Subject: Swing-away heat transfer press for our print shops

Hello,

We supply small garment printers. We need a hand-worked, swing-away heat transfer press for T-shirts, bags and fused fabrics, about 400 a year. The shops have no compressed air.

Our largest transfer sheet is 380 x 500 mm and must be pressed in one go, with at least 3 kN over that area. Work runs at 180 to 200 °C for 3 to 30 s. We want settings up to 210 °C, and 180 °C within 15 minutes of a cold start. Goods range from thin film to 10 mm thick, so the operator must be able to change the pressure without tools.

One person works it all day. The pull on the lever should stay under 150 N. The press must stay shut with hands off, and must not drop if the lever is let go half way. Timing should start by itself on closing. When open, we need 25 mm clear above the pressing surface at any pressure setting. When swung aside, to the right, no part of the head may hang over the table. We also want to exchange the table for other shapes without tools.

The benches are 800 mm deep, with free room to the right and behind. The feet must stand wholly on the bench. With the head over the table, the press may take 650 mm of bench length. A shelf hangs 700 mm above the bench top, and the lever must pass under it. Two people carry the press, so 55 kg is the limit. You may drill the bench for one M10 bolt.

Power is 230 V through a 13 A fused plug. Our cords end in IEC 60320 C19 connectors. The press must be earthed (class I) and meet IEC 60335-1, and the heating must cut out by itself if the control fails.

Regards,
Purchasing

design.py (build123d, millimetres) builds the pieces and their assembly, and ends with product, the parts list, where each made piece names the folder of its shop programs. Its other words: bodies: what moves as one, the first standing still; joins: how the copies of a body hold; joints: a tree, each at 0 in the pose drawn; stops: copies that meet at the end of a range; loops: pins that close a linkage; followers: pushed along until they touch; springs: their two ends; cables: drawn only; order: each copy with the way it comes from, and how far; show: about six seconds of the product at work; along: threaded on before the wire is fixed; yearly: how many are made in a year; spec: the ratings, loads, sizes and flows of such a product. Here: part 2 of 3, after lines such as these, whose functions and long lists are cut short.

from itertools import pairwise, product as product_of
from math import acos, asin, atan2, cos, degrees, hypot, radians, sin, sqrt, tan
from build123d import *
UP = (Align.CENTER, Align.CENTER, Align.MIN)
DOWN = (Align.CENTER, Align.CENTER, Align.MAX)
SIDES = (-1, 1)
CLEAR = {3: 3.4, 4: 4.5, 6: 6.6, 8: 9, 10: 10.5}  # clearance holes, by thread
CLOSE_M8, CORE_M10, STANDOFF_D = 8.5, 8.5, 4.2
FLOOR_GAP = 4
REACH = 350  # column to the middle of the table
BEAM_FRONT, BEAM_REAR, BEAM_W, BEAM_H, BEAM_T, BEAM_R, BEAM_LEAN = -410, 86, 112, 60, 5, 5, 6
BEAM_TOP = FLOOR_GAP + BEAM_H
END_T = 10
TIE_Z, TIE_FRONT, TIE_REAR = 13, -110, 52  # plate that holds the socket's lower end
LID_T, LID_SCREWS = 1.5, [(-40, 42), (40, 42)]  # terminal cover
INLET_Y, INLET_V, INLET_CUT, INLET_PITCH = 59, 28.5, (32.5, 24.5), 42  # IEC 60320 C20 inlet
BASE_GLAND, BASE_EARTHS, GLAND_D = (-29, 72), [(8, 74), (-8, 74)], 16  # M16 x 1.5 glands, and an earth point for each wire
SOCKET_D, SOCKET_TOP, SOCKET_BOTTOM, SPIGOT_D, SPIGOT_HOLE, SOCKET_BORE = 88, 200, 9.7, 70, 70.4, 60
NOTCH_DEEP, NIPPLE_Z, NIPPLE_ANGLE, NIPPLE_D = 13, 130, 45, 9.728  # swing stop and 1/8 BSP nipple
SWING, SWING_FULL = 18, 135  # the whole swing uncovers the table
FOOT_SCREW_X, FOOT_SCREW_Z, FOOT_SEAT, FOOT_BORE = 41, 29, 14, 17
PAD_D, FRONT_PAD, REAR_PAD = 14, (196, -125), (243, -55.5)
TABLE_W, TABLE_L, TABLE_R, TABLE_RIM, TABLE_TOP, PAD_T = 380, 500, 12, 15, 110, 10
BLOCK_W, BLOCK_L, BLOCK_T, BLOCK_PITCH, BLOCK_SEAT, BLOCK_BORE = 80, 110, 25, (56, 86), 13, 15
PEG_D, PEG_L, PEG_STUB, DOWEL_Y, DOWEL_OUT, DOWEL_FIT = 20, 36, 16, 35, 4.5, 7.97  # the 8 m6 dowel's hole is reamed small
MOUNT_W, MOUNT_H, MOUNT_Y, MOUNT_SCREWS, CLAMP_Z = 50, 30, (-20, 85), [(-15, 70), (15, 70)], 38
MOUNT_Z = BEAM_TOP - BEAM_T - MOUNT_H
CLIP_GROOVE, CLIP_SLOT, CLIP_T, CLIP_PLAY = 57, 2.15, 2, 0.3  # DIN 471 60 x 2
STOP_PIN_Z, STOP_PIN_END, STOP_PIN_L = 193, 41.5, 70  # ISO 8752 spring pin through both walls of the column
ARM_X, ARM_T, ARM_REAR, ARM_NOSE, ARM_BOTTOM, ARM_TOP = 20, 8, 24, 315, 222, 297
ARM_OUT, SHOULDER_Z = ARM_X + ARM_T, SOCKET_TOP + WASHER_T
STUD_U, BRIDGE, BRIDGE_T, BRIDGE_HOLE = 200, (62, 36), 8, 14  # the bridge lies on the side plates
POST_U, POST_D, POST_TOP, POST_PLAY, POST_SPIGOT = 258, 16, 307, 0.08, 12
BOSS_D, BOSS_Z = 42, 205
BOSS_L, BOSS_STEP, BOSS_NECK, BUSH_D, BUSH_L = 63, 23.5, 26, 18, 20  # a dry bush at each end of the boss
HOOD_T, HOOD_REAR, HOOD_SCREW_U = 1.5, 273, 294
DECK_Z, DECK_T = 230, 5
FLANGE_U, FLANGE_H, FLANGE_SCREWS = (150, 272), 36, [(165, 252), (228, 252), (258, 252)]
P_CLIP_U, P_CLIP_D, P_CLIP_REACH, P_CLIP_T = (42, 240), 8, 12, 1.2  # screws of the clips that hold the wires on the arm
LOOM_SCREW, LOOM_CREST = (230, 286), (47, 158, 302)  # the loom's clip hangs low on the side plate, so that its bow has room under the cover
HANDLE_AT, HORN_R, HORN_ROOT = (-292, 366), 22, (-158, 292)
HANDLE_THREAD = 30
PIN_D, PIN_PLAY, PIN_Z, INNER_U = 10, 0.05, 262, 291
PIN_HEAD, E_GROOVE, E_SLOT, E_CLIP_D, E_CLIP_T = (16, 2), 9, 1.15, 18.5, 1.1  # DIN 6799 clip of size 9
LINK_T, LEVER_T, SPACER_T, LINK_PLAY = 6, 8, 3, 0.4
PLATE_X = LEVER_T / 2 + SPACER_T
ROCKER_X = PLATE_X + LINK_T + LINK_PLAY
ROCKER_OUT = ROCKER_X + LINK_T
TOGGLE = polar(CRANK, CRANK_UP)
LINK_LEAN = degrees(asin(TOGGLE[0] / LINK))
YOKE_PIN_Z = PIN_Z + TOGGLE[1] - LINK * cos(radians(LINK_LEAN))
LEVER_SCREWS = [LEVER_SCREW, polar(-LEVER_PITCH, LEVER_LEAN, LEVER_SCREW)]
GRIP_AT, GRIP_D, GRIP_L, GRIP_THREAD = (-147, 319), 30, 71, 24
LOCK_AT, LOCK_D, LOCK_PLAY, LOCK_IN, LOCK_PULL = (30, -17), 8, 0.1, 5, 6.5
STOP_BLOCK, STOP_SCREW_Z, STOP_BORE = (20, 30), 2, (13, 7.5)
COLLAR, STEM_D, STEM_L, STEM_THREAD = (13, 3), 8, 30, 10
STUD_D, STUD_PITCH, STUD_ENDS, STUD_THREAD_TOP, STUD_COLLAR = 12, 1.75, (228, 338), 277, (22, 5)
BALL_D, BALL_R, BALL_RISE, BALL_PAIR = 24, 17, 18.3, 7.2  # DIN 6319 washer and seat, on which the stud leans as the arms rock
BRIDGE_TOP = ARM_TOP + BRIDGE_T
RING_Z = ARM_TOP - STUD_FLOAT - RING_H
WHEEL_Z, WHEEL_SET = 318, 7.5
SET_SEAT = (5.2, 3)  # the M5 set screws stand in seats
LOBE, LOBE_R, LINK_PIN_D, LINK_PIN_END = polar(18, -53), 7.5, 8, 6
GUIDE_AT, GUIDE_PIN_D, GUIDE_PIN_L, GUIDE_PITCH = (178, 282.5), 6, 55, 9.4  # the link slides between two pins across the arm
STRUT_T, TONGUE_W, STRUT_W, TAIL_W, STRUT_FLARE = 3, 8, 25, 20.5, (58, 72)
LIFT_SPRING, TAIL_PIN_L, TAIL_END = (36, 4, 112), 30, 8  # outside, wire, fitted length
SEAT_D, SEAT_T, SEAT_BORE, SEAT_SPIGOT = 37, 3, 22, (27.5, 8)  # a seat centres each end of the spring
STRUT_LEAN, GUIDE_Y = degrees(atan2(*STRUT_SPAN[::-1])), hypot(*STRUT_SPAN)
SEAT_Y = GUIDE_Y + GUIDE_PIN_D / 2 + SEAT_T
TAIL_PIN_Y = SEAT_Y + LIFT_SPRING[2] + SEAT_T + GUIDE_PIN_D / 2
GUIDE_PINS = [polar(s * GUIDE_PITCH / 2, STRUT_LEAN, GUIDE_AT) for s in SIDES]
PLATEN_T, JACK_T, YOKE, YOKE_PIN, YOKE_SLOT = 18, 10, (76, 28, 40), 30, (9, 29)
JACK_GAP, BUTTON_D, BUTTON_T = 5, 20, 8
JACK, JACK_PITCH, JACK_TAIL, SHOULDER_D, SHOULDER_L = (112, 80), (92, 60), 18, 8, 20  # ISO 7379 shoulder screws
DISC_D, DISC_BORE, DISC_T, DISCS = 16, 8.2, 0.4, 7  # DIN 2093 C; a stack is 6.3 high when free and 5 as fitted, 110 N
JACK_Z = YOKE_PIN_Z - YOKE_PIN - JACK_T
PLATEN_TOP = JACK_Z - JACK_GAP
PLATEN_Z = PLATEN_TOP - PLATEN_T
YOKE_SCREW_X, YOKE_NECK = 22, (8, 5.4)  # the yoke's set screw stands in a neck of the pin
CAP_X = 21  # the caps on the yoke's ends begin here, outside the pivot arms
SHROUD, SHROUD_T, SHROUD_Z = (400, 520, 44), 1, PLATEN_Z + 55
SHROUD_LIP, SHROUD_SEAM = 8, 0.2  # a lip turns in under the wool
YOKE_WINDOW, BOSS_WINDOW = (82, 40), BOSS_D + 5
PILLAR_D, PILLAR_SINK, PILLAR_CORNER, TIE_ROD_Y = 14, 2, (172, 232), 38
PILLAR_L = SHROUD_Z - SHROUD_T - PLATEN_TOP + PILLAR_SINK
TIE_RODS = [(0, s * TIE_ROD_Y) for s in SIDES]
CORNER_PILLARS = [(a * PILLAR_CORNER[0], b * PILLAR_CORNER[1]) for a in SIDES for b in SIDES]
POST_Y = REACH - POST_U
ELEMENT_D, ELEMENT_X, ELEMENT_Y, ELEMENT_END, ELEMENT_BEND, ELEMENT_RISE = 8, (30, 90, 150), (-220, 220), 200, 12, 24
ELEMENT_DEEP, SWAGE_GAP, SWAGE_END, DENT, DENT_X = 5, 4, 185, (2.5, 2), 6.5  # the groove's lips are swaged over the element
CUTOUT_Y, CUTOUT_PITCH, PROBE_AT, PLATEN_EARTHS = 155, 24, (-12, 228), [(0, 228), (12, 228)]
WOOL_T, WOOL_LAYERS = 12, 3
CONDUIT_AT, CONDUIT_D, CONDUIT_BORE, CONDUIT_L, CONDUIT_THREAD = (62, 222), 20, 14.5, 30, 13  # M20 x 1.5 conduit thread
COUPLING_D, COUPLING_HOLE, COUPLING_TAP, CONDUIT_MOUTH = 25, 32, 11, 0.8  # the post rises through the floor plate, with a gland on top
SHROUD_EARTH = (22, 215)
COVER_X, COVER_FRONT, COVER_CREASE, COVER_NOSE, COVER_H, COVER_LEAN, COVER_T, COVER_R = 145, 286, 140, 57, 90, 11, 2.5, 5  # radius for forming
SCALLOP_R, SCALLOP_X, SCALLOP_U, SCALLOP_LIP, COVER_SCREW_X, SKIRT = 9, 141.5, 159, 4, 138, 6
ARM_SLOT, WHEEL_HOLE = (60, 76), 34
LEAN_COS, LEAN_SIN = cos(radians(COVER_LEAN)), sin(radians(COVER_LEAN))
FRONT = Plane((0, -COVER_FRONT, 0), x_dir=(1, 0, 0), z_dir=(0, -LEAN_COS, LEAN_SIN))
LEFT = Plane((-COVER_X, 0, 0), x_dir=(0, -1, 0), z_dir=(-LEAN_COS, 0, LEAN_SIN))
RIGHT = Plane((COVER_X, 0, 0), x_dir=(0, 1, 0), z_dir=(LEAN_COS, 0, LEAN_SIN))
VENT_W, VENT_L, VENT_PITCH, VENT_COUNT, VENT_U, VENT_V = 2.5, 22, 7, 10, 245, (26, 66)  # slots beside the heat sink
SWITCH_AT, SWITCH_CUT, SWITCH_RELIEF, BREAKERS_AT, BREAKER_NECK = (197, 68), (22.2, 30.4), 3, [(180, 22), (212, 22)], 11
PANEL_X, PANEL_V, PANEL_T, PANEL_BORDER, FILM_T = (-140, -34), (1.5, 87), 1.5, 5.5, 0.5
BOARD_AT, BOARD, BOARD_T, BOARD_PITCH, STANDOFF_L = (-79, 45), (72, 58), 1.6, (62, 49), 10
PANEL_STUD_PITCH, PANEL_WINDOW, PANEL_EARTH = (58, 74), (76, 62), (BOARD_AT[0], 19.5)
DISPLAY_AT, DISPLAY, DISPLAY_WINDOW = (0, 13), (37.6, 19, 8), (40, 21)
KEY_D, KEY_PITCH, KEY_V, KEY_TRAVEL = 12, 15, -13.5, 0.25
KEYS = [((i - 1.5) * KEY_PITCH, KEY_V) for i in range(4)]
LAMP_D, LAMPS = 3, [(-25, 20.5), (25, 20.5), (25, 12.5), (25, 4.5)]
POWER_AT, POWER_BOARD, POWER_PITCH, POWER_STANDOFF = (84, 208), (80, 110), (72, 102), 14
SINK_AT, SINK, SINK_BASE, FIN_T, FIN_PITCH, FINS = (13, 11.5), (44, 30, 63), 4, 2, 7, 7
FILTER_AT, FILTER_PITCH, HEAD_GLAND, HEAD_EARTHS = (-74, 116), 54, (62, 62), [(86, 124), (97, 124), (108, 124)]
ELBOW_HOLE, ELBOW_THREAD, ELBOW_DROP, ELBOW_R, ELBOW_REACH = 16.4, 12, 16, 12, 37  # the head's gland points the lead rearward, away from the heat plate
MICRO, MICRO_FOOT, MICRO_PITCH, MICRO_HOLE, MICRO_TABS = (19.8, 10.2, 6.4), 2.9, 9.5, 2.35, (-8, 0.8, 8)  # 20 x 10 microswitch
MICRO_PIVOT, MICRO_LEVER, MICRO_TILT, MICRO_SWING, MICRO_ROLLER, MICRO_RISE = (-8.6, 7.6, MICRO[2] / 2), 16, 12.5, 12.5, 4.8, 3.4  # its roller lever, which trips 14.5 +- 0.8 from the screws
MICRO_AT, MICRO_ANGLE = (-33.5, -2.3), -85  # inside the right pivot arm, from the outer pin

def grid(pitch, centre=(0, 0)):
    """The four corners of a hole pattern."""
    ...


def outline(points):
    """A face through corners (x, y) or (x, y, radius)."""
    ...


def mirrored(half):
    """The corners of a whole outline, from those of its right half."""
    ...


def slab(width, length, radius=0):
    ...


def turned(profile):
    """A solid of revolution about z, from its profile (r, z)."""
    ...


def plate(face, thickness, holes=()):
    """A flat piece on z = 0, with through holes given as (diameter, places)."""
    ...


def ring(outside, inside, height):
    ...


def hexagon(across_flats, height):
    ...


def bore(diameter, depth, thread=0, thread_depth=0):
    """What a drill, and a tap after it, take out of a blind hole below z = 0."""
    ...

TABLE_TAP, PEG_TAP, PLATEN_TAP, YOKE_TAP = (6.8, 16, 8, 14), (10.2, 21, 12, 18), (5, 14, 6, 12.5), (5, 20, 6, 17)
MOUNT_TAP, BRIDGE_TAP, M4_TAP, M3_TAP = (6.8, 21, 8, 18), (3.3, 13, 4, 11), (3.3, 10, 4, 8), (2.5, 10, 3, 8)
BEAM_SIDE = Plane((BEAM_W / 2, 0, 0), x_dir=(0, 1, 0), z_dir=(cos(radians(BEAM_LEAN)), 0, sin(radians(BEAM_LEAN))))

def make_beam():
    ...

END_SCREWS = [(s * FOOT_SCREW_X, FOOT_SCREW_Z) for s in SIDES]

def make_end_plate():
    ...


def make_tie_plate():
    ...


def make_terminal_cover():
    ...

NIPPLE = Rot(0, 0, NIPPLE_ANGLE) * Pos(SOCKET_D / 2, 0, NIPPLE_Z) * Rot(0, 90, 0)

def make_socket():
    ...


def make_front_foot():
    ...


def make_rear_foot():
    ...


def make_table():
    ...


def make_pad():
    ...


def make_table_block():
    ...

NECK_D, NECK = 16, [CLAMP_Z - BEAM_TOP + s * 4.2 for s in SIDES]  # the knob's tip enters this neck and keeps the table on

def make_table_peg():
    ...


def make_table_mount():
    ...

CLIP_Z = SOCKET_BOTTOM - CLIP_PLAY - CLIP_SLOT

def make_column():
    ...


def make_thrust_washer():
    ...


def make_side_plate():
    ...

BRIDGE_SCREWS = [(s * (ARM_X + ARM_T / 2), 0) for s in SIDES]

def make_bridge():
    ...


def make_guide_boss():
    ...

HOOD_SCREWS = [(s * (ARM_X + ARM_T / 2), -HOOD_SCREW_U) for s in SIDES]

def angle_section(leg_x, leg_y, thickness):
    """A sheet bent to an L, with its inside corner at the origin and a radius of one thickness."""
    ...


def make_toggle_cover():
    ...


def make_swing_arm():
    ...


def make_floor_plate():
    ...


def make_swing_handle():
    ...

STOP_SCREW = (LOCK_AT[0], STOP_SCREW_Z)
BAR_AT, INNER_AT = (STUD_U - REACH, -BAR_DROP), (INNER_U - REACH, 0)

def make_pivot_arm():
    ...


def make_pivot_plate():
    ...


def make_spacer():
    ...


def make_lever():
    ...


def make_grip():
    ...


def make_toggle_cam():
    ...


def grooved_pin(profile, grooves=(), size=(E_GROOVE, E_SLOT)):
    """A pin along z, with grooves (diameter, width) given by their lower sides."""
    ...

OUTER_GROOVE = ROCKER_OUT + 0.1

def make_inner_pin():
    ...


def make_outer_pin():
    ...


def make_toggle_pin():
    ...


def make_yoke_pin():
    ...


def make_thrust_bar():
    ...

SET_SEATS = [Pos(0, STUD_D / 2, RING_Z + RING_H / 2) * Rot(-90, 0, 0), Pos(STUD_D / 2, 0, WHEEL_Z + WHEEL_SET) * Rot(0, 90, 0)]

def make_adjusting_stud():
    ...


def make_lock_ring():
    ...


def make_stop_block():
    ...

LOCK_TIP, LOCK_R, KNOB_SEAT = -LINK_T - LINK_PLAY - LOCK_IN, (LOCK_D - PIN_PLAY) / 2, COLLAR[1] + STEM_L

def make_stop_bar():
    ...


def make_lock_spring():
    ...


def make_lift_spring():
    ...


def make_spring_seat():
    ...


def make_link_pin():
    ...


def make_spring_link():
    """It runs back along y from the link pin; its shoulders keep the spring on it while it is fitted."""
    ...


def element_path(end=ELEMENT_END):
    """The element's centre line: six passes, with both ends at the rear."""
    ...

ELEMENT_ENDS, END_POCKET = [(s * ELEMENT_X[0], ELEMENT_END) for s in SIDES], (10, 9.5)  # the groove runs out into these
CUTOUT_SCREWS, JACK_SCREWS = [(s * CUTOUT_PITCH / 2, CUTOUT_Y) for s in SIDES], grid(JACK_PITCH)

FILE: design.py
def grooved_plate(section):
    path = element_path(SWAGE_END).moved(Pos(0, 0, PLATEN_T))
    with BuildPart() as platen:
        add(plate(slab(TABLE_W, TABLE_L, TABLE_R), PLATEN_T))
        with BuildSketch(Plane(path @ 0, x_dir=(1, 0, 0), z_dir=(0, -1, 0))):
            add(section)
        sweep(path=path, mode=Mode.SUBTRACT)
        with BuildSketch(Plane.XZ.offset(-ELEMENT_END)):  # open where the cold ends rise
            with Locations(*[(x, PLATEN_T) for x, _ in ELEMENT_ENDS]):
                add(open_groove())
        extrude(amount=ELEMENT_END - SWAGE_END, mode=Mode.SUBTRACT)
        with Locations((0, 0, PLATEN_T)):
            Cylinder(BUTTON_D / 2 + 0.25, BUTTON_T - JACK_GAP, align=DOWN, mode=Mode.SUBTRACT)
            with Locations(*ELEMENT_ENDS):
                Cylinder(END_POCKET[0] / 2, END_POCKET[1], align=DOWN, mode=Mode.SUBTRACT)
            with Locations(*CORNER_PILLARS, *TIE_RODS):
                Cylinder(PILLAR_D / 2 + 0.25, PILLAR_SINK, align=DOWN, mode=Mode.SUBTRACT)
            with Locations(*JACK_SCREWS, *TIE_RODS):
                add(bore(*PLATEN_TAP), mode=Mode.SUBTRACT)
            with Locations(PROBE_AT, *PLATEN_EARTHS):
                add(bore(*M4_TAP), mode=Mode.SUBTRACT)
            with Locations(*CUTOUT_SCREWS):
                add(bore(*M3_TAP), mode=Mode.SUBTRACT)
    return platen.part


def open_groove():
    with BuildSketch() as section:
        SlotCenterToCenter(2 * ELEMENT_DEEP, ELEMENT_D, rotation=90)
    return section.sketch


def make_heat_plate():
    """A punch beside the groove closes both lips round the element, all along it."""
    with BuildSketch() as section:
        with Locations((0, -ELEMENT_DEEP)):
            Circle(ELEMENT_D / 2)
        Rectangle(SWAGE_GAP, 2 * ELEMENT_DEEP)
        with GridLocations(2 * DENT_X, 0, 2, 1):
            Rectangle(DENT[0], 2 * DENT[1])
    return grooved_plate(section.sketch)


YOKE_SCREWS = [(s * YOKE_SCREW_X, 0) for s in SIDES]
JACK_SINK = 13.5  # ISO 10642 M6


def make_jacking_plate():
    x, y = JACK[0] / 2, JACK[1] / 2
    with BuildSketch() as face:
        add(outline(mirrored([(x, -y, 8), (x, y, 8), (JACK_TAIL + 4, y, 8), (JACK_TAIL, POST_Y + JACK_TAIL, 10)])))
        with Locations(*TIE_RODS):  # room for the pillars
            Circle(PILLAR_D / 2 + 3, mode=Mode.SUBTRACT)
    with BuildPart() as jack:
        add(plate(face.sketch, JACK_T, [(CLOSE_M8, JACK_SCREWS), (POST_SPIGOT, [(0, POST_Y)])]))
        with Locations(*[Pos(*p) * Rot(180, 0, 0) for p in YOKE_SCREWS]):
            CounterSinkHole(CLEAR[6] / 2, JACK_SINK / 2, JACK_T, counter_sink_angle=90)
    return jack.part


def make_yoke():
    with BuildPart() as yoke:
        Box(*YOKE, align=UP)
        with Locations((0, 0, YOKE[2])):
            Box(YOKE_SLOT[0], YOKE[1], YOKE_SLOT[1], align=DOWN, mode=Mode.SUBTRACT)
        with Locations((0, 0, YOKE_PIN)):
            Cylinder(PIN_D / 2, YOKE[0], rotation=(0, 90, 0), mode=Mode.SUBTRACT)
        with Locations(Pos(YOKE_SCREW_X, 0, YOKE_PIN) * Rot(90, 0, 0)):
            Cylinder(2.5, YOKE[1], align=UP, mode=Mode.SUBTRACT)
        with Locations(*[Pos(*p) * Rot(180, 0, 0) for p in YOKE_SCREWS]):
            add(bore(*YOKE_TAP), mode=Mode.SUBTRACT)
    return yoke.part


def make_yoke_cap():
    """Two layers of the pad's sponge keep fingers off the hot yoke: one round its end, and one on top that clears the stop block."""
    x, y = YOKE[0] / 2, YOKE[1] / 2
    out, wide, top = x + PAD_T, y + PAD_T, y - 1
    with BuildPart() as cap:
        add(plate(outline([(CAP_X, -wide), (out, -wide), (out, wide), (CAP_X, wide), (CAP_X, y), (x, y), (x, -y), (CAP_X, -y)]), PAD_T))
        with Locations((0, 0, PAD_T)):
            add(plate(outline([(CAP_X, -top), (out, -top), (out, top), (CAP_X, top)]), PAD_T))
    return cap.part


POST_L = round(POST_TOP - JACK_Z - JACK_T)
POST_R, SPIGOT_R = (POST_D - POST_PLAY) / 2, (POST_SPIGOT - PIN_PLAY) / 2
POST_PROFILE = [(SPIGOT_R - 1.5, -JACK_T), (SPIGOT_R, 1.5 - JACK_T), (SPIGOT_R, 0), (POST_R, 0), (POST_R, POST_L - 2), (POST_R - 1, POST_L)]  # its shoulder sets it square


def make_guide_post():
    return grooved_pin(POST_PROFILE)


def make_pillar():
    return ring(PILLAR_D, CLEAR[6], PILLAR_L)


WOOL = (TABLE_W, TABLE_L, TABLE_R)
WOOL_WINDOW = [(x, y, 5) for x, y in ((60, -48), (60, 44), (26, 44), (26, 178), (82, 178), (82, 240), (-40, 240), (-40, 178), (-26, 178), (-26, 44), (-60, 44), (-60, -48))]


def make_insulation():
    return plate(slab(*WOOL) - outline(WOOL_WINDOW), WOOL_T, [(PILLAR_D + 1, CORNER_PILLARS)])


def shroud_windows():
    with BuildSketch() as windows:
        RectangleRounded(*YOKE_WINDOW, 2)
        for diameter, places in ((BOSS_WINDOW, [(0, POST_Y)]), (CONDUIT_D + 0.4, [CONDUIT_AT]), (CLEAR[6], TIE_RODS), (4, [SHROUD_EARTH])):
            with Locations(*places):
                Circle(diameter / 2)
    return windows.sketch


# Each side: its direction, its distance from the middle, and the lengths of its folds and its wall. The long walls lap over the short ones,
# whose folds are relieved so that the punch fits between the long lips
SHROUD_SIDES = [*[(a, SHROUD[0] / 2, SHROUD[1] - 4 * SHROUD_T, SHROUD[1]) for a in (0, 180)],
                *[(a, SHROUD[1] / 2, *[SHROUD[0] - 2 * (size + SHROUD_SEAM) for size in (SHROUD_LIP, SHROUD_T)]) for a in (90, 270)]]


def make_insulation_cover():
    """Its top face lies on z = 0."""
    t, height = SHROUD_T, SHROUD[2]
    with BuildPart() as shroud:
        Box(SHROUD[0] - 4 * t, SHROUD[1] - 4 * t, t, align=DOWN)
        for angle, out, fold, wall in SHROUD_SIDES:
            inside = Rot(0, 0, angle) * Pos(out - t, 0, 0)
            for z, turn, reach in ((-t, Rot(90, 0, 180), 2 * t), (t - height, Rot(90, 180, 0), SHROUD_LIP - t)):
                with BuildSketch(Plane(inside * Pos(0, 0, z) * turn)):
                    add(angle_section(reach, 2 * t, t))
                extrude(amount=fold / 2, both=True)
            with Locations(inside * Pos(t / 2, 0, -height / 2)):
                Box(t, wall, height - 4 * t)
        with BuildSketch():
            add(shroud_windows())
        extrude(amount=-t, mode=Mode.SUBTRACT)
    return shroud.part

CONDUIT_PROFILE = [(9, -CONDUIT_THREAD), (10, 1 - CONDUIT_THREAD), (10, -2.5), (8.9, -2.5), (8.9, 0), (COUPLING_D / 2, 0),
                   (COUPLING_D / 2, CONDUIT_L - 1.5), (COUPLING_D / 2 - 1.5, CONDUIT_L)]


def make_cable_post():
    """Conduit and coupling are one piece, tapped for the gland that grips the loom"""
    r, mouth, tapped = CONDUIT_BORE / 2, CONDUIT_MOUTH, CONDUIT_L - COUPLING_TAP
    return turned([(r, mouth - CONDUIT_THREAD), (r + mouth, -CONDUIT_THREAD), *CONDUIT_PROFILE, (GLAND_D / 2, CONDUIT_L), (GLAND_D / 2, tapped), (r, tapped)])


# ---------------------------------------------------------------- Instrument cover and controls
def cover_body(inset=0):
    """The cover's outside, or with an inset of one wall its inside, with the skirt that is trimmed off below z = 0."""
    crease = Vector(COVER_X, -COVER_CREASE)
    touch = crease.normalized().rotate(Axis.Z, degrees(acos(COVER_NOSE / crease.length))) * COVER_NOSE
    slope = tan(radians(COVER_LEAN))
    with BuildPart() as body:
        with BuildSketch(Plane.XY.offset(-SKIRT)):
            with BuildLine():
                Polyline(*mirrored([(-touch.X, touch.Y), (-COVER_X, -COVER_CREASE), (-COVER_X, -COVER_FRONT)]))
                ThreePointArc(touch, (0, COVER_NOSE), (-touch.X, touch.Y))
            make_face()
            offset(amount=SKIRT * slope - inset / LEAN_COS, kind=Kind.INTERSECTION)
        extrude(amount=COVER_H + SKIRT - inset, taper=COVER_LEAN)
        fillet([e for e in body.edges() if e.center().Z > COVER_H - inset - 0.1 or (e.center().Z > 0 and e.center().Y < -COVER_NOSE)], COVER_R - inset)
        with Locations(*[(s * SCALLOP_X, -SCALLOP_U, COVER_T - inset) for s in SIDES]):  # recesses for the two screws
            add(turned([(0, 0), (SCALLOP_R + inset, 0, 1.5 + inset), (SCALLOP_R + inset + 2, COVER_H), (0, COVER_H)]), mode=Mode.SUBTRACT)
        recess = [e for e in body.edges() if abs(e.center().Y + SCALLOP_U) < SCALLOP_R + inset + 1]
        fillet([e for e in recess if abs(e.center().X) + e.center().Z * slope > COVER_X - inset / LEAN_COS - 0.01], SCALLOP_LIP - inset)
    return body.part

PANEL_STUDS, BOARD_POSTS = grid(PANEL_STUD_PITCH, BOARD_AT), grid(BOARD_PITCH, BOARD_AT)
SWITCH_CORNERS = grid([size - 0.7 * SWITCH_RELIEF for size in SWITCH_CUT], SWITCH_AT)  # drilled, for the switch's square corners
VENTS = [(i * VENT_PITCH - VENT_U, v) for v in VENT_V for i in range(VENT_COUNT)]


def make_instrument_cover():
    with BuildPart() as cover:
        add(cover_body())
        add(cover_body(COVER_T), mode=Mode.SUBTRACT)
        split(bisect_by=Plane.XY)
        with BuildSketch(FRONT):
            RectangleRounded(ARM_SLOT[0], 2 * ARM_SLOT[1], 4)
            with Locations(BOARD_AT):
                RectangleRounded(*PANEL_WINDOW, 4)
            with Locations(*PANEL_STUDS):
                Circle(CLEAR[3] / 2)
        extrude(amount=-COVER_T - 1, mode=Mode.SUBTRACT)
        with BuildSketch(LEFT):
            with Locations(SWITCH_AT):
                RectangleRounded(*SWITCH_CUT, 1.5)
            with Locations(*SWITCH_CORNERS):
                Circle(SWITCH_RELIEF / 2)
            with Locations(*BREAKERS_AT):
                Circle(BREAKER_NECK / 2 + 0.15)
        extrude(amount=-COVER_T - 1, mode=Mode.SUBTRACT)
        with BuildSketch(RIGHT):
            with Locations(*VENTS):
                SlotCenterToCenter(VENT_L, VENT_W, rotation=90)
        extrude(amount=-COVER_T - 1, mode=Mode.SUBTRACT)
        with Locations((0, -STUD_U, COVER_H)):
            Hole(WHEEL_HOLE / 2, 2 * COVER_T)
        with Locations(*[(s * COVER_SCREW_X, -SCALLOP_U, COVER_T) for s in SIDES]):
            Hole(CLEAR[4] / 2, COVER_T)
    return cover.part


def panel_face(border=0):
    left, right, low, high = PANEL_X[0] + border, PANEL_X[1] - border, PANEL_V[0] + border, PANEL_V[1] - border
    return outline([(left + low * LEAN_SIN, low, 2), (right, low, 2), (right, high, 8 - border), (left + high * LEAN_SIN, high, 8 - border)])


def on_board(places):
    return [(x + BOARD_AT[0], v + BOARD_AT[1]) for x, v in places]


def windowed_panel(border, thickness, holes):
    with BuildSketch() as face:
        add(panel_face(border))
        with Locations(*on_board([DISPLAY_AT])):
            RectangleRounded(*DISPLAY_WINDOW, 1, mode=Mode.SUBTRACT)
    return plate(face.sketch, thickness, [(KEY_D + 0.8, on_board(KEYS)), *holes])


def make_backplate():
    return windowed_panel(0, PANEL_T, [(LAMP_D + 2, on_board(LAMPS)), (3, PANEL_STUDS), (4, [PANEL_EARTH]), (STANDOFF_D, BOARD_POSTS)])


def make_keypad_overlay():
    return windowed_panel(PANEL_BORDER, FILM_T, [(LAMP_D, on_board(LAMPS))])


def make_fascia():
    return plate(mirror(panel_face(), Plane.YZ), FILM_T)


def make_display_board():
    return plate(slab(*BOARD, 2), BOARD_T, [(3.2, grid(BOARD_PITCH))])


SINK_PINS = [(SINK_AT[0] + s * 2 * FIN_PITCH, SINK_AT[1]) for s in SIDES]


def make_power_board():
    return plate(slab(*POWER_BOARD, 2), BOARD_T, [(3.2, grid(POWER_PITCH)), (2.5, SINK_PINS)])


# ---------------------------------------------------------------- Bought parts
ACROSS_FLATS = {2: 3.8, 3: 5.5, 4: 7, 6: 10, 8: 13, 10: 16, 16: 22, 20: 30}


def screw(d, length, head, key):
    """A socket screw with the head's profile (r, z) above its shank."""
    with BuildPart() as bolt:
        add(turned([(0, -length), (d / 2, -length), *head, (0, head[-1][1])]))
        with BuildSketch(Plane.XY.offset(head[-1][1])):
            RegularPolygon(key / 2, 6, major_radius=False)
        extrude(amount=-0.35 * d, mode=Mode.SUBTRACT)
    return bolt.part


def cap_screw(d, length):
    r = ACROSS_FLATS[d] / 2
    return screw(d, length, [(d / 2, 0), (r, 0), (r, d)], 0.8 * d)


def button_screw(d, length):
    r = 0.95 * d if d < 6 else 0.875 * d
    return screw(d, length, [(d / 2, 0), (r, 0), (r, 0.1 * d), (0.8 * r, 0.35 * d), (0.42 * r, 0.55 * d)], 0.6 * d)


def countersunk_screw(d, length):
    return screw(d, length, [(d / 2, -0.62 * d), (1.12 * d, 0)], 0.65 * d)


def make_shoulder_screw():
    return screw(6, 11, [(3, 0), (SHOULDER_D / 2 - 0.01, 0), (SHOULDER_D / 2 - 0.01, SHOULDER_L), (6.5, SHOULDER_L), (6.5, SHOULDER_L + 5.5)], 4)


def make_disc_springs():
    """The discs face each other in turn; the lowest stands on its rim."""
    rise = (SHOULDER_L - JACK_GAP - JACK_T) / DISCS
    outer, inner, flat = DISC_D / 2, DISC_BORE / 2, 0.3
    with BuildPart() as stack:
        for i in range(DISCS):
            low, high, step = (inner, outer, flat) if i % 2 else (outer, inner, -flat)
            with Locations((0, 0, i * rise)):
                add(turned([(low, 0), (low + step, 0), (high, rise - DISC_T), (high, rise), (high - step, rise), (low, DISC_T)]))
    return stack.part


def make_ball_seat():
    return turned([(7.1, 0), (BALL_D / 2, 0), (BALL_D / 2, 5), (11, 5), (7.1, 5 - 3.9 * tan(radians(30)))])


def make_ball_washer():
    with BuildPart() as washer:
        add(ring(BALL_D, STUD_D + 1, BALL_PAIR))
        with Locations((0, 0, BALL_RISE)):
            Sphere(BALL_R, mode=Mode.INTERSECT)
    return washer.part


def set_screw(d, length):
    return screw(d, length, [(d / 2, 0)], d / 2)


def nut(d, height, dome=0):
    with BuildPart() as body:
        add(hexagon(ACROSS_FLATS[d], height))
        Hole(d / 2)
        if dome:
            r = 0.475 * ACROSS_FLATS[d]
            add(turned([(d / 2, height), (r, height), (r, dome, r - 0.1), (0, dome), (0, dome - r), (d / 2, dome - r)]))
    return body.part


def rod(d, length, align=DOWN):
    with BuildPart() as bar:
        Cylinder(d / 2, length, align=align)
    return bar.part


def open_ring(outside, inside, thickness, gap):
    with BuildPart() as clip:
        add(ring(outside, inside, thickness))
        with Locations((0, -outside / 2)):
            Box(gap, outside, 3 * thickness, mode=Mode.SUBTRACT)
    return clip.part


def spring_pin(d, length):
    return open_ring(d, 0.6 * d, length, 0.12 * d)


def make_p_clip():
    """The screw stands on z; the loop lies along x."""
    outside = P_CLIP_D + 2 * P_CLIP_T
    with BuildPart() as clip:
        add(plate(outline(mirrored([(5, -P_CLIP_REACH), (5, 5, 4)])), 2 * P_CLIP_T, [(4.4, [(0, 0)])]))
        with Locations(Pos(0, -P_CLIP_REACH, outside / 2) * Rot(0, 90, 0)):
            Cylinder(outside / 2, 10)
            Cylinder(P_CLIP_D / 2, 10, mode=Mode.SUBTRACT)
    return clip.part


def lobed_knob(d, height, hub_d, hub_h, hole_d=0, hole_depth=0):
    with BuildPart() as knob:
        with BuildSketch(Plane.XY.offset(hub_h)) as star:
            Circle(d / 2)
            with PolarLocations(0.58 * d, 7):
                Circle(0.17 * d, mode=Mode.SUBTRACT)
            fillet(star.vertices(), 0.04 * d)
        extrude(amount=height - hub_h)
        with Locations((0, 0, height - 1.3 * d)):
            Sphere(1.3 * d, rotation=(90, 0, 0), mode=Mode.INTERSECT)
        Cylinder(hub_d / 2, hub_h, align=UP)
        if hole_d:
            Cylinder(hole_d / 2, hole_depth, align=UP, mode=Mode.SUBTRACT)
    return knob.part


def make_handwheel():
    with BuildPart() as wheel:
        add(lobed_knob(56, 30, 25, 12, 12, STUD_ENDS[1] - WHEEL_Z))
        with Locations(Pos(0, 0, WHEEL_SET) * Rot(0, 90, 0)):
            Cylinder(2.5, 13, align=UP, mode=Mode.SUBTRACT)
    return wheel.part


def make_table_knob():
    return lobed_knob(40, 26, 14, 13) + rod(8, 50)


def make_nipple():
    with BuildPart() as nipple:
        add(hexagon(11, 3))
        add(turned([(0, -5.5), (NIPPLE_D / 2, -5.5), (NIPPLE_D / 2, 0), (2.5, 0), (2.5, 5.8), (3.25, 6.8), (3.25, 7.9), (1.6, 10.5), (0, 10.5)]))
    return nipple.part


def make_gland():
    return turned([(4, -8), (8, -8), (8, 0), (10.6, 0), (10.6, 20), (7.6, 25), (4, 25)])


def make_elbow_gland():
    """Its thread stands on z = 0; the lead leaves toward +y."""
    straight, grip = ELBOW_DROP - ELBOW_R, ELBOW_REACH - ELBOW_R
    with BuildPart() as elbow:
        add(turned([(4, -straight), (10.6, -straight), (10.6, 0), (GLAND_D / 2, 0), (GLAND_D / 2, ELBOW_THREAD), (4, ELBOW_THREAD)]))
        with BuildSketch(Plane.XY.offset(-straight)):
            Circle(GLAND_D / 2)
            Circle(4, mode=Mode.SUBTRACT)
        revolve(axis=Axis((0, ELBOW_R, -straight), (1, 0, 0)), revolution_arc=90)
        with Locations(Pos(0, ELBOW_R, -ELBOW_DROP) * Rot(-90, 0, 0)):
            add(turned([(4, 0), (10.6, 0), (10.6, grip - 5), (7.6, grip), (4, grip)]))
    return elbow.part


def make_element():
    r, bend = ELEMENT_D / 2 - 0.01, ELEMENT_BEND
    path = element_path(ELEMENT_END - bend)
    with BuildPart() as element:
        with BuildSketch(Plane(path @ 0, z_dir=path % 0)):
            Circle(r)
        sweep(path=path)
        with BuildSketch(Plane.XZ.offset(bend - ELEMENT_END)):  # the cold ends bend up to their terminals
            with GridLocations(2 * ELEMENT_X[0], 0, 2, 1):
                Circle(r)
        revolve(axis=Axis((0, ELEMENT_END - bend, bend), (1, 0, 0)), revolution_arc=90)
        with Locations(*[(*p, bend) for p in ELEMENT_ENDS]):
            Cylinder(r - 0.5, 4, align=UP)
            Cylinder(1.5, ELEMENT_RISE - bend, align=UP)
    return element.part


def with_tabs(body, places, size=(0.8, 6.3, 16)):
    """A unit with push-on tabs, each half inside it."""
    with BuildPart() as unit:
        add(body)
        with Locations(*places):
            Box(*size)
    return unit.part


CUTOUT_TABS = [(-4, 8, 11), (4, 8, 11)]


def make_cutout():
    with BuildPart() as cutout:
        add(plate(slab(32, 9, 4), 0.8, [(3.4, [(s * CUTOUT_PITCH / 2, 0) for s in SIDES])]))
        Cylinder(8, 13, align=UP)
    return with_tabs(cutout.part, CUTOUT_TABS, (4.8, 16, 0.8))


LUG_L = 20


def make_ring_terminal():
    with BuildPart() as lug:
        add(ring(8, 4.3, 0.8))
        with Locations((3, 0, 0)):
            Box(6, 4, 0.8, align=(Align.MIN, Align.CENTER, Align.MIN))
        with Locations(Pos(8, 0, 2.2) * Rot(0, 90, 0)):
            Cylinder(2.2, LUG_L - 8, align=UP)
    return lug.part


INLET_TABS = [(-6.5, -4, -18), (6.5, -4, -18), (0, 4, -18)]


def make_inlet():
    with BuildPart() as inlet:
        add(plate(slab(52, 30, 5), 3, [(3.4, [(s * INLET_PITCH / 2, 0) for s in SIDES])]))
        with BuildSketch():
            RectangleRounded(INLET_CUT[0] - 0.4, INLET_CUT[1] - 0.4, 2.5)
        extrude(amount=-18)
        with BuildSketch(Plane.XY.offset(3)):
            RectangleRounded(29, 21, 3)
        extrude(amount=-19, mode=Mode.SUBTRACT)
        with Locations(*[(x, y, -16) for x, y, _ in INLET_TABS]):
            Box(5, 2, 15, align=UP)
    return with_tabs(inlet.part, INLET_TABS)


SWITCH_TABS = [(x, y, -17) for x in (-5.5, 5.5) for y in (0, -10)]


def make_switch_housing():
    with BuildPart() as housing:
        add(plate(slab(25, 32, 1), 2.2))
        with BuildSketch():
            RectangleRounded(SWITCH_CUT[0] - 0.3, SWITCH_CUT[1] - 0.5, 0.5)
        extrude(amount=-17)
        with BuildSketch(Plane.YZ):  # snap wedges
            add(outline(mirrored([(SWITCH_CUT[1] / 2 + 0.6, -COVER_T), (SWITCH_CUT[1] / 2 - 0.3, -11)])))
        extrude(amount=4, both=True)
        with Locations((0, 0, -5)):
            Box(19.4, 27, 8, align=UP, mode=Mode.SUBTRACT)
        with Locations((0, 0, 1)):
            Cylinder(0.65, 21, rotation=(0, 90, 0), mode=Mode.SUBTRACT)
    return with_tabs(housing.part, SWITCH_TABS)


def make_switch_rocker():
    with BuildPart() as rocker:
        with BuildSketch(Plane.YZ):
            add(outline([(-12, -1), (12, -3), (12.5, 2.6), (0, 3.6), (-11.5, 7.5)]))
        extrude(amount=9.5, both=True)
        with Locations((0, 0, 1)):
            Cylinder(0.6, 20.8, rotation=(0, 90, 0))
    return rocker.part


BREAKER_TABS = [(0, -3, -32), (0, 13, -32)]


def make_breaker():
    with BuildPart() as breaker:
        with Locations((0, 0, -COVER_T)):
            with Locations((0, 5)):
                Box(14, 28, 32 - COVER_T, align=DOWN)
            add(turned([(0, 0), (BREAKER_NECK / 2, 0), (BREAKER_NECK / 2, 6.5), (4.5, 6.5), (4.5, 9.5, 1), (0, 9.5)]))
    return with_tabs(breaker.part, BREAKER_TABS)


def make_breaker_nut():
    return turned([(BREAKER_NECK / 2, 0), (10, 0), (10, 1.5), (8.5, 3), (BREAKER_NECK / 2, 3)])


FILTER_TABS = [(x, y, 14) for y in (16, -16) for x in (-10, 10)]


def make_filter():
    with BuildPart() as can:
        add(plate(slab(FILTER_PITCH + 10, 12, 5), 1, [(4.5, [(s * FILTER_PITCH / 2, 0) for s in SIDES])]))
        add(plate(slab(42, 32, 3), 26))
    return with_tabs(can.part, FILTER_TABS, (0.8, 16, 6.3))


def make_micro_body():
    """Its origin is between the screw holes; the lever is at +y."""
    with BuildPart() as body:
        with Locations((0, MICRO[1] / 2 - MICRO_FOOT)):
            Box(*MICRO, align=UP)
        with GridLocations(MICRO_PITCH, 0, 2, 1):
            Cylinder(MICRO_HOLE / 2, MICRO[2], align=UP, mode=Mode.SUBTRACT)
        with Locations(MICRO_PIVOT):
            Cylinder(0.65, 3.8, mode=Mode.SUBTRACT)
    return with_tabs(body.part, [(x, -MICRO_FOOT, MICRO[2] / 2) for x in MICRO_TABS], (0.5, 12.8, 3.2))


def make_micro_lever():
    with BuildPart() as lever:
        with Locations(Pos(*MICRO_PIVOT) * Rot(0, 0, MICRO_TILT)):
            Cylinder(0.6, 3.6)
            with Locations((MICRO_LEVER / 2, 0)):
                Box(MICRO_LEVER, 0.3, 3.6)
            with Locations(*[(MICRO_LEVER, MICRO_RISE / 2 + 0.3, s * 1.65) for s in SIDES]):  # ears for the roller
                Box(2, MICRO_RISE + 0.9, 0.3)
            with Locations((MICRO_LEVER, MICRO_RISE)):
                Cylinder(MICRO_ROLLER / 2, 3)
    return lever.part


def make_display():
    with BuildPart() as display:
        Box(*DISPLAY, align=UP)
        with BuildSketch(Plane.XY.offset(DISPLAY[2])):
            with GridLocations(12.7, 0, 3, 1):
                with GridLocations(0, 6.4, 1, 3):
                    Rectangle(5, 1.2)
                with GridLocations(7, 6.4, 2, 2):
                    Rectangle(1.2, 5)
        extrude(amount=-0.3, mode=Mode.SUBTRACT)
    return display.part


def make_key_switch():
    with BuildPart() as switch:
        Box(12, 12, 3.5, align=UP)
        with Locations((0, 0, 1.5)):
            Cylinder(3.05, 2, align=UP, mode=Mode.SUBTRACT)
    return switch.part


def make_key_cap():
    low = 1.5 + KEY_TRAVEL
    return turned([(0, low), (3, low), (3, 6), (KEY_D / 2, 6), (KEY_D / 2, 12, 1), (0, 12)])


def make_heat_sink():
    """The triac is clipped to its flat back, at +y."""
    with BuildPart() as sink:
        with BuildSketch():
            with Locations((0, (SINK[1] - SINK_BASE) / 2)):
                Rectangle(SINK[0], SINK_BASE)
            with GridLocations(FIN_PITCH, 0, FINS, 1):
                Rectangle(FIN_T, SINK[1])
        extrude(amount=SINK[2])
        with Locations(*[(x - SINK_AT[0], 0) for x, _ in SINK_PINS]):
            Cylinder(1.2, 4, align=DOWN)
    return sink.part


# ---------------------------------------------------------------- Places
HEAD = Rot(0, 0, SWING)
OVER = Rot(180, 0, 0)
TO_RIGHT, TO_FRONT = Rot(0, 90, 0), Rot(90, 0, 0)


def head(x, u, z):
    return HEAD * Pos(x, -u, z)


def side(x, u=0, z=0):
    """For a plate that stands along the head: its thickness runs to the left from x."""
    return head(x, u, z) * Plane((0, 0, 0), x_dir=(0, -1, 0), z_dir=(-1, 0, 0)).location


def link(x, at=(0, 0)):
    return side(x, REACH + at[0], PIN_Z + at[1])


def hot(at=(0, 0), z=PLATEN_TOP):
    return head(at[0], REACH - at[1], z)


def point(place, *at):
    return list((place * Pos(*at)).position) if at else list(place.position)


def way(place, *along):
    return list(Vector(point(place, *along)) - place.position)


BASE = Pos(0, 0, FLOOR_GAP)
FRONT_FOOT = BASE * Pos(0, BEAM_FRONT - END_T)
REAR_FOOT = BASE * Pos(0, BEAM_REAR + END_T) * Rot(0, 0, 180)
BLOCK = Pos(0, -REACH, BEAM_TOP)
INLET = BASE * BEAM_SIDE.location * Pos(INLET_Y, INLET_V)
DECK = head(0, 0, DECK_Z)
PANEL, FLANK = DECK * FRONT.location, DECK * LEFT.location
DISPLAY_BOARD = PANEL * Pos(*BOARD_AT, PANEL_T - STANDOFF_L - BOARD_T)
POWER = head(*POWER_AT, DECK_Z - DECK_T + POWER_STANDOFF)
SWITCH = FLANK * Pos(*SWITCH_AT)
BREAKERS = [FLANK * Pos(*p) for p in BREAKERS_AT]
FILTER = head(*FILTER_AT, DECK_Z)
ELBOW = head(*HEAD_GLAND, DECK_Z - DECK_T)
MICROSWITCH = link(ROCKER_X, MICRO_AT) * Rot(0, 0, MICRO_ANGLE)

P_CLIPS = [*[head(s * (ARM_X + ARM_T / 2), P_CLIP_U[0], ARM_TOP) * Rot(0, 0, 180) for s in (1, -1)], head(ARM_X + ARM_T / 2, P_CLIP_U[1], ARM_TOP) * Rot(0, 0, 90),
           head(ARM_OUT, *LOOM_SCREW) * Plane.YZ.location]
STRUT = head(0, REACH + LOBE[0], PIN_Z + LOBE[1]) * Rot(STRUT_LEAN, 0, 0)
SPRING_SEATS = [STRUT * Pos(0, SEAT_Y - SEAT_T) * Rot(-90, 0, 0), STRUT * Pos(0, SEAT_Y + LIFT_SPRING[2] + SEAT_T) * Rot(90, 0, 0)]
CABLE_POST = hot(CONDUIT_AT, SHROUD_Z)
FLANGES = [head(s * (ARM_OUT + DECK_T), u, z) * Rot(0, s * 90, 0) for s in SIDES for u, z in FLANGE_SCREWS]
HANDLE = head(*HANDLE_AT, DECK_Z)

STOP_BAR = link(-ROCKER_OUT, LOCK_AT)
STOP_SEAT = link(-ROCKER_OUT, STOP_SCREW) * Pos(0, 0, STOP_BLOCK[1] - STOP_BORE[1])
ELEMENT = hot(z=PLATEN_TOP - ELEMENT_DEEP)
CUTOUT, PROBE = hot((0, CUTOUT_Y)), hot(PROBE_AT) * Rot(0, 0, -90)
EARTHS = [*[Pos(*p, BEAM_TOP - BEAM_T) * OVER * Rot(0, 0, 90) for p in BASE_EARTHS], *[head(*p, DECK_Z) * Rot(0, 0, 90) for p in HEAD_EARTHS],
          PANEL * Pos(*PANEL_EARTH) * OVER, hot(SHROUD_EARTH, SHROUD_Z - SHROUD_T) * Rot(0, 180, 0), *[hot(p) * Rot(0, 0, -90) for p in PLATEN_EARTHS]]
EARTH_LUGS = [place * Pos(0, 0, 0.5) for place in EARTHS]  # one wire to a lug, and each lug on a toothed washer
LOCK_WASHERS = [*[Pos(*p, TIE_Z - LID_T) * OVER for p in LID_SCREWS], PROBE * Pos(0, 0, 0.8)]

if __name__ == "__main__":
    end_plate, side_plate, pivot_arm, pivot_plate, spacer = make_end_plate(), make_side_plate(), make_pivot_arm(), make_pivot_plate(), make_spacer()
    grip, pillar, gland, lug, breaker, breaker_nut = make_grip(), make_pillar(), make_gland(), make_ring_terminal(), make_breaker(), make_breaker_nut()
    key_switch, key_cap, p_clip, disc_springs = make_key_switch(), make_key_cap(), make_p_clip(), make_disc_springs()
    toothed_m4, spring_m6 = ring(8, 4.3, 0.5), ring(11.8, 6.1, 1.6)
    assembly = Compound(children=[
        BASE * make_beam(),  # Beam-1
        *[BASE * Pos(0, y) * TO_FRONT * end_plate for y in (BEAM_FRONT, BEAM_REAR + END_T)],  # End plate
        Pos(0, 0, TIE_Z) * make_tie_plate(),  # Tie plate-1
        Location() * make_socket(),  # Socket-1
        NIPPLE * make_nipple(),  # Grease nipple-1
        FRONT_FOOT * make_front_foot(),  # Front foot-1
        REAR_FOOT * make_rear_foot(),  # Rear foot-1
        *[foot * Pos(x, -FOOT_SEAT, z) * TO_FRONT * cap_screw(8, 25) for foot in (FRONT_FOOT, REAR_FOOT) for x, z in END_SCREWS],  # Foot screw
        *[foot * Pos(s * x, y) * rod(PAD_D, FLOOR_GAP) for foot, (x, y) in ((FRONT_FOOT, FRONT_PAD), (REAR_FOOT, REAR_PAD)) for s in SIDES],  # Rubber foot
        INLET * make_inlet(),  # Inlet-1
        *[INLET * Pos(s * INLET_PITCH / 2, 0, 3) * button_screw(3, 8) for s in SIDES],  # Inlet screw
        Pos(0, 0, TIE_Z - LID_T) * make_terminal_cover(),  # Terminal cover-1
        *[place * toothed_m4 for place in LOCK_WASHERS],  # Lock washer
        *[place * Pos(0, 0, 0.5) * button_screw(4, 6) for place in LOCK_WASHERS[:2]],  # Terminal cover screw
        Pos(*BASE_GLAND, BEAM_TOP) * gland,  # Gland-1
        ELBOW * make_elbow_gland(),  # Elbow gland-1
        ELBOW * Pos(0, 0, DECK_T) * nut(GLAND_D, 5),  # Gland nut-1
        CABLE_POST * Pos(0, 0, CONDUIT_L) * gland,  # Loom gland-1
        *[place * toothed_m4 for place in EARTHS],  # Earth washer
        *[place * lug for place in EARTH_LUGS[:6]],  # Earth terminal
        *[place * lug for place in EARTH_LUGS[6:]],  # Hot earth terminal
        *[place * Pos(0, 0, 0.8) * button_screw(4, 6) for place in EARTH_LUGS[:5]],  # Earth screw
        *[place * Pos(0, 0, 0.8) * button_screw(4, 8) for place in EARTH_LUGS[7:]],  # Hot earth screw
        *[place * Pos(0, 0, -sheet) * rod(4, 8, UP) for place, sheet in zip(EARTHS[5:7], (PANEL_T, SHROUD_T))],  # Earth stud
        *[place * Pos(0, 0, 0.8) * nut(4, 3.2) for place in EARTH_LUGS[5:7]],  # Earth nut
        Pos(0, -REACH, MOUNT_Z) * make_table_mount(),  # Table mount-1
        *[BLOCK * Pos(*p) * cap_screw(8, 20) for p in MOUNT_SCREWS],  # Mount screw
        Pos(NECK_D / 2 + 50, -REACH, CLAMP_Z) * TO_RIGHT * make_table_knob(),  # Table knob-1
        BLOCK * make_table_block(),  # Table block-1
        BLOCK * make_table_peg(),  # Table peg-1
        BLOCK * Pos(0, DOWEL_Y, -DOWEL_OUT) * rod(8, 20, UP),  # Table dowel-1
        *[BLOCK * Pos(*p, BLOCK_T - BLOCK_SEAT) * OVER * cap_screw(8, 25) for p in grid(BLOCK_PITCH)],  # Table screw
        Pos(0, -REACH, TABLE_TOP) * make_table(),  # Table-1
        Pos(0, -REACH, TABLE_TOP) * make_pad(),  # Pad-1
        HEAD * make_column(),  # Column-1
        head(0, 0, SOCKET_TOP) * make_thrust_washer(),  # Thrust washer-1
        head(STOP_PIN_END - STOP_PIN_L, 0, STOP_PIN_Z) * TO_RIGHT * Rot(0, 0, 90) * spring_pin(PIN_D, STOP_PIN_L),  # Stop pin-1
        head(0, 0, CLIP_Z + CLIP_SLOT - CLIP_T) * open_ring(68, CLIP_GROOVE, CLIP_T, 6.3),  # Circlip-1
        *[side(x) * side_plate for x in (-ARM_X, ARM_OUT)],  # Side plate
        head(0, STUD_U, ARM_TOP) * make_bridge(),  # Bridge-1
        *[head(x, STUD_U, BRIDGE_TOP) * cap_screw(4, 16) for x, _ in BRIDGE_SCREWS],  # Bridge screw
        head(0, POST_U, BOSS_Z) * make_guide_boss(),  # Guide boss-1
        *[head(0, POST_U, BOSS_Z + z) * ring(BUSH_D, POST_D, BUSH_L) for z in (0, BOSS_L - BUSH_L)],  # Guide bush
        head(0, 0, ARM_TOP) * make_toggle_cover(),  # Toggle cover-1
        *[HEAD * Pos(*p, ARM_TOP + HOOD_T) * button_screw(3, 8) for p in HOOD_SCREWS],  # Toggle cover screw
        DECK * make_swing_arm(),  # Swing arm-1
        DECK * make_floor_plate(),  # Floor plate-1
        *[place * ring(11, 6.4, 0.7) for place in FLANGES],  # Flange washer
        *[place * Pos(0, 0, 0.7) * cap_screw(6, 12) for place in FLANGES],  # Flange screw
        *[place * p_clip for place in P_CLIPS],  # P-clip
        *[place * Pos(0, 0, 2 * P_CLIP_T) * button_screw(4, 8) for place in P_CLIPS],  # P-clip screw
        HANDLE * make_swing_handle(),  # Swing handle-1
        HANDLE * Pos(0, 0, HANDLE_THREAD - 7) * rod(10, 40),  # Handle stud-1
        HANDLE * Pos(0, 0, -DECK_T) * OVER * ring(18.1, 10.2, 2.2),  # Handle washer-1
        HANDLE * Pos(0, 0, -DECK_T - 2.2) * OVER * nut(10, 8.4),  # Handle nut-1
        *[link(x) * pivot_arm for x in (-ROCKER_X, ROCKER_OUT)],  # Pivot arm
        link(0, INNER_AT) * make_inner_pin(),  # Inner pin-1
        link(0) * OVER * make_outer_pin(),  # Outer pin-1
        link(OUTER_GROOVE + E_CLIP_T) * open_ring(E_CLIP_D, E_GROOVE, E_CLIP_T, 7.6),  # E-clip-1
        link(0, BAR_AT) * make_thrust_bar(),  # Thrust bar-1
        head(0, STUD_U, 0) * make_adjusting_stud(),  # Adjusting stud-1
        head(0, STUD_U, BRIDGE_TOP) * make_ball_seat(),  # Ball seat-1
        head(0, STUD_U, BRIDGE_TOP) * make_ball_washer(),  # Ball washer-1
        head(0, STUD_U, RING_Z) * make_lock_ring(),  # Lock ring-1
        head(0, STUD_U, WHEEL_Z) * make_handwheel(),  # Handwheel-1
        head(0, STUD_U, 0) * SET_SEATS[0] * Pos(0, 0, 7.95 - SET_SEAT[1]) * set_screw(5, 8),  # Ring set screw-1
        head(0, STUD_U, 0) * SET_SEATS[1] * Pos(0, 0, 7.95 - SET_SEAT[1]) * set_screw(5, 8),  # Wheel set screw-1
        *[link(x) * pivot_plate for x in (-PLATE_X, PLATE_X + LINK_T)],  # Pivot plate
        *[link(x) * spacer for x in (-LEVER_T / 2, PLATE_X)],  # Spacer
        link(LEVER_T / 2) * make_lever(),  # Lever-1
        *[link(-PLATE_X - LINK_T, p) * button_screw(8, 40) for p in LEVER_SCREWS],  # Lever screw
        *[link(PLATE_X + LINK_T, p) * OVER * ring(14.8, 8.1, 2) for p in LEVER_SCREWS],  # Lever washer
        *[link(PLATE_X + LINK_T + 2, p) * OVER * nut(8, 6.8) for p in LEVER_SCREWS],  # Lever nut
        link(-25, GRIP_AT) * rod(10, 50),  # Grip stud-1
        *[place * grip for place in (link(-LEVER_T / 2, GRIP_AT), link(LEVER_T / 2, GRIP_AT) * OVER)],  # Grip
        link(0, TOGGLE) * make_toggle_pin(),  # Toggle pin-1
        *[link(x, TOGGLE) * ring(24, 13, 2.5) for x in (2.5 - PLATE_X, PLATE_X)],  # Toggle washer
        link(LEVER_T / 2, TOGGLE) * Rot(0, 0, -LINK_LEAN) * make_toggle_cam(),  # Toggle cam-1
        link(0, LOBE) * make_link_pin(),  # Link pin-1
        STRUT * Pos(0, 0, -STRUT_T / 2) * make_spring_link(),  # Spring link-1
        *[place * make_spring_seat() for place in SPRING_SEATS],  # Spring seat
        SPRING_SEATS[0] * Pos(0, 0, SEAT_T) * make_lift_spring(),  # Lift spring-1
        STRUT * Pos(0, TAIL_PIN_Y, -TAIL_PIN_L / 2) * Rot(0, 0, 180) * spring_pin(GUIDE_PIN_D, TAIL_PIN_L),  # Tail pin-1
        *[side(GUIDE_PIN_L / 2, *p) * Rot(0, 0, 90) * spring_pin(GUIDE_PIN_D, GUIDE_PIN_L) for p in GUIDE_PINS],  # Guide pin
        link(-ROCKER_OUT) * make_stop_block(),  # Stop block-1
        STOP_SEAT * spring_m6,  # Stop block washer-1
        STOP_SEAT * Pos(0, 0, 1.6) * cap_screw(6, 30),  # Stop block screw-1
        STOP_BAR * make_stop_bar(),  # Stop bar-1
        STOP_BAR * Pos(0, 0, COLLAR[1]) * make_lock_spring(),  # Lock spring-1
        STOP_BAR * Pos(0, 0, KNOB_SEAT) * lobed_knob(30, 24, 13, 9, 6, 12),  # Release knob-1
        hot(z=PLATEN_Z) * make_heat_plate(),  # Heat plate-1
        ELEMENT * make_element(),  # Element-1
        CUTOUT * make_cutout(),  # Cut-out-1
        *[hot(p, PLATEN_TOP + 0.8) * ring(6.2, 3.1, 0.8) for p in CUTOUT_SCREWS],  # Cut-out washer
        *[hot(p, PLATEN_TOP + 1.6) * button_screw(3, 8) for p in CUTOUT_SCREWS],  # Cut-out screw
        PROBE * make_ring_terminal(),  # Probe-1
        PROBE * Pos(0, 0, 1.3) * button_screw(4, 6),  # Probe screw-1
        hot(z=JACK_Z) * rod(BUTTON_D, BUTTON_T),  # Insulating button-1
        hot(z=JACK_Z) * make_jacking_plate(),  # Jacking plate-1
        *[hot(p, JACK_Z + JACK_T) * disc_springs for p in JACK_SCREWS],  # Disc springs
        *[hot(p) * make_shoulder_screw() for p in JACK_SCREWS],  # Jacking screw
        hot(z=JACK_Z + JACK_T) * make_yoke(),  # Yoke-1
        *[hot(p, JACK_Z) * OVER * countersunk_screw(6, 25) for p in YOKE_SCREWS],  # Yoke screw
        side(0, REACH, YOKE_PIN_Z) * make_yoke_pin(),  # Yoke pin-1
        hot((YOKE_SCREW_X, -YOKE_NECK[0] / 2 - 10), YOKE_PIN_Z) * TO_FRONT * set_screw(5, 10),  # Yoke set screw-1
        *[hot(z=JACK_Z + JACK_T + YOKE[2] - PAD_T) * Rot(0, 0, a) * make_yoke_cap() for a in (180, 0)],  # Yoke cap
        hot((0, POST_Y), JACK_Z + JACK_T) * make_guide_post(),  # Guide post-1
        *[hot(p, PLATEN_TOP - PILLAR_SINK) * pillar for p in TIE_RODS + CORNER_PILLARS],  # Pillar
        *[hot(p, PLATEN_TOP + 45) * rod(6, 55) for p in TIE_RODS],  # Cover stud
        *[hot(z=PLATEN_TOP + i * WOOL_T) * make_insulation() for i in range(WOOL_LAYERS)],  # Insulation
        hot(z=SHROUD_Z) * make_insulation_cover(),  # Insulation cover-1
        *[hot(p, SHROUD_Z) * spring_m6 for p in TIE_RODS],  # Cover washer
        *[hot(p, SHROUD_Z + 1.6) * nut(6, 4.8, 12) for p in TIE_RODS],  # Dome nut
        CABLE_POST * make_cable_post(),  # Cable post-1
        CABLE_POST * Pos(0, 0, -SHROUD_T) * OVER * nut(20, 10),  # Conduit nut-1
        MICROSWITCH * make_micro_body(),  # Microswitch-1

        MICROSWITCH * make_micro_lever(),  # Microswitch lever-1
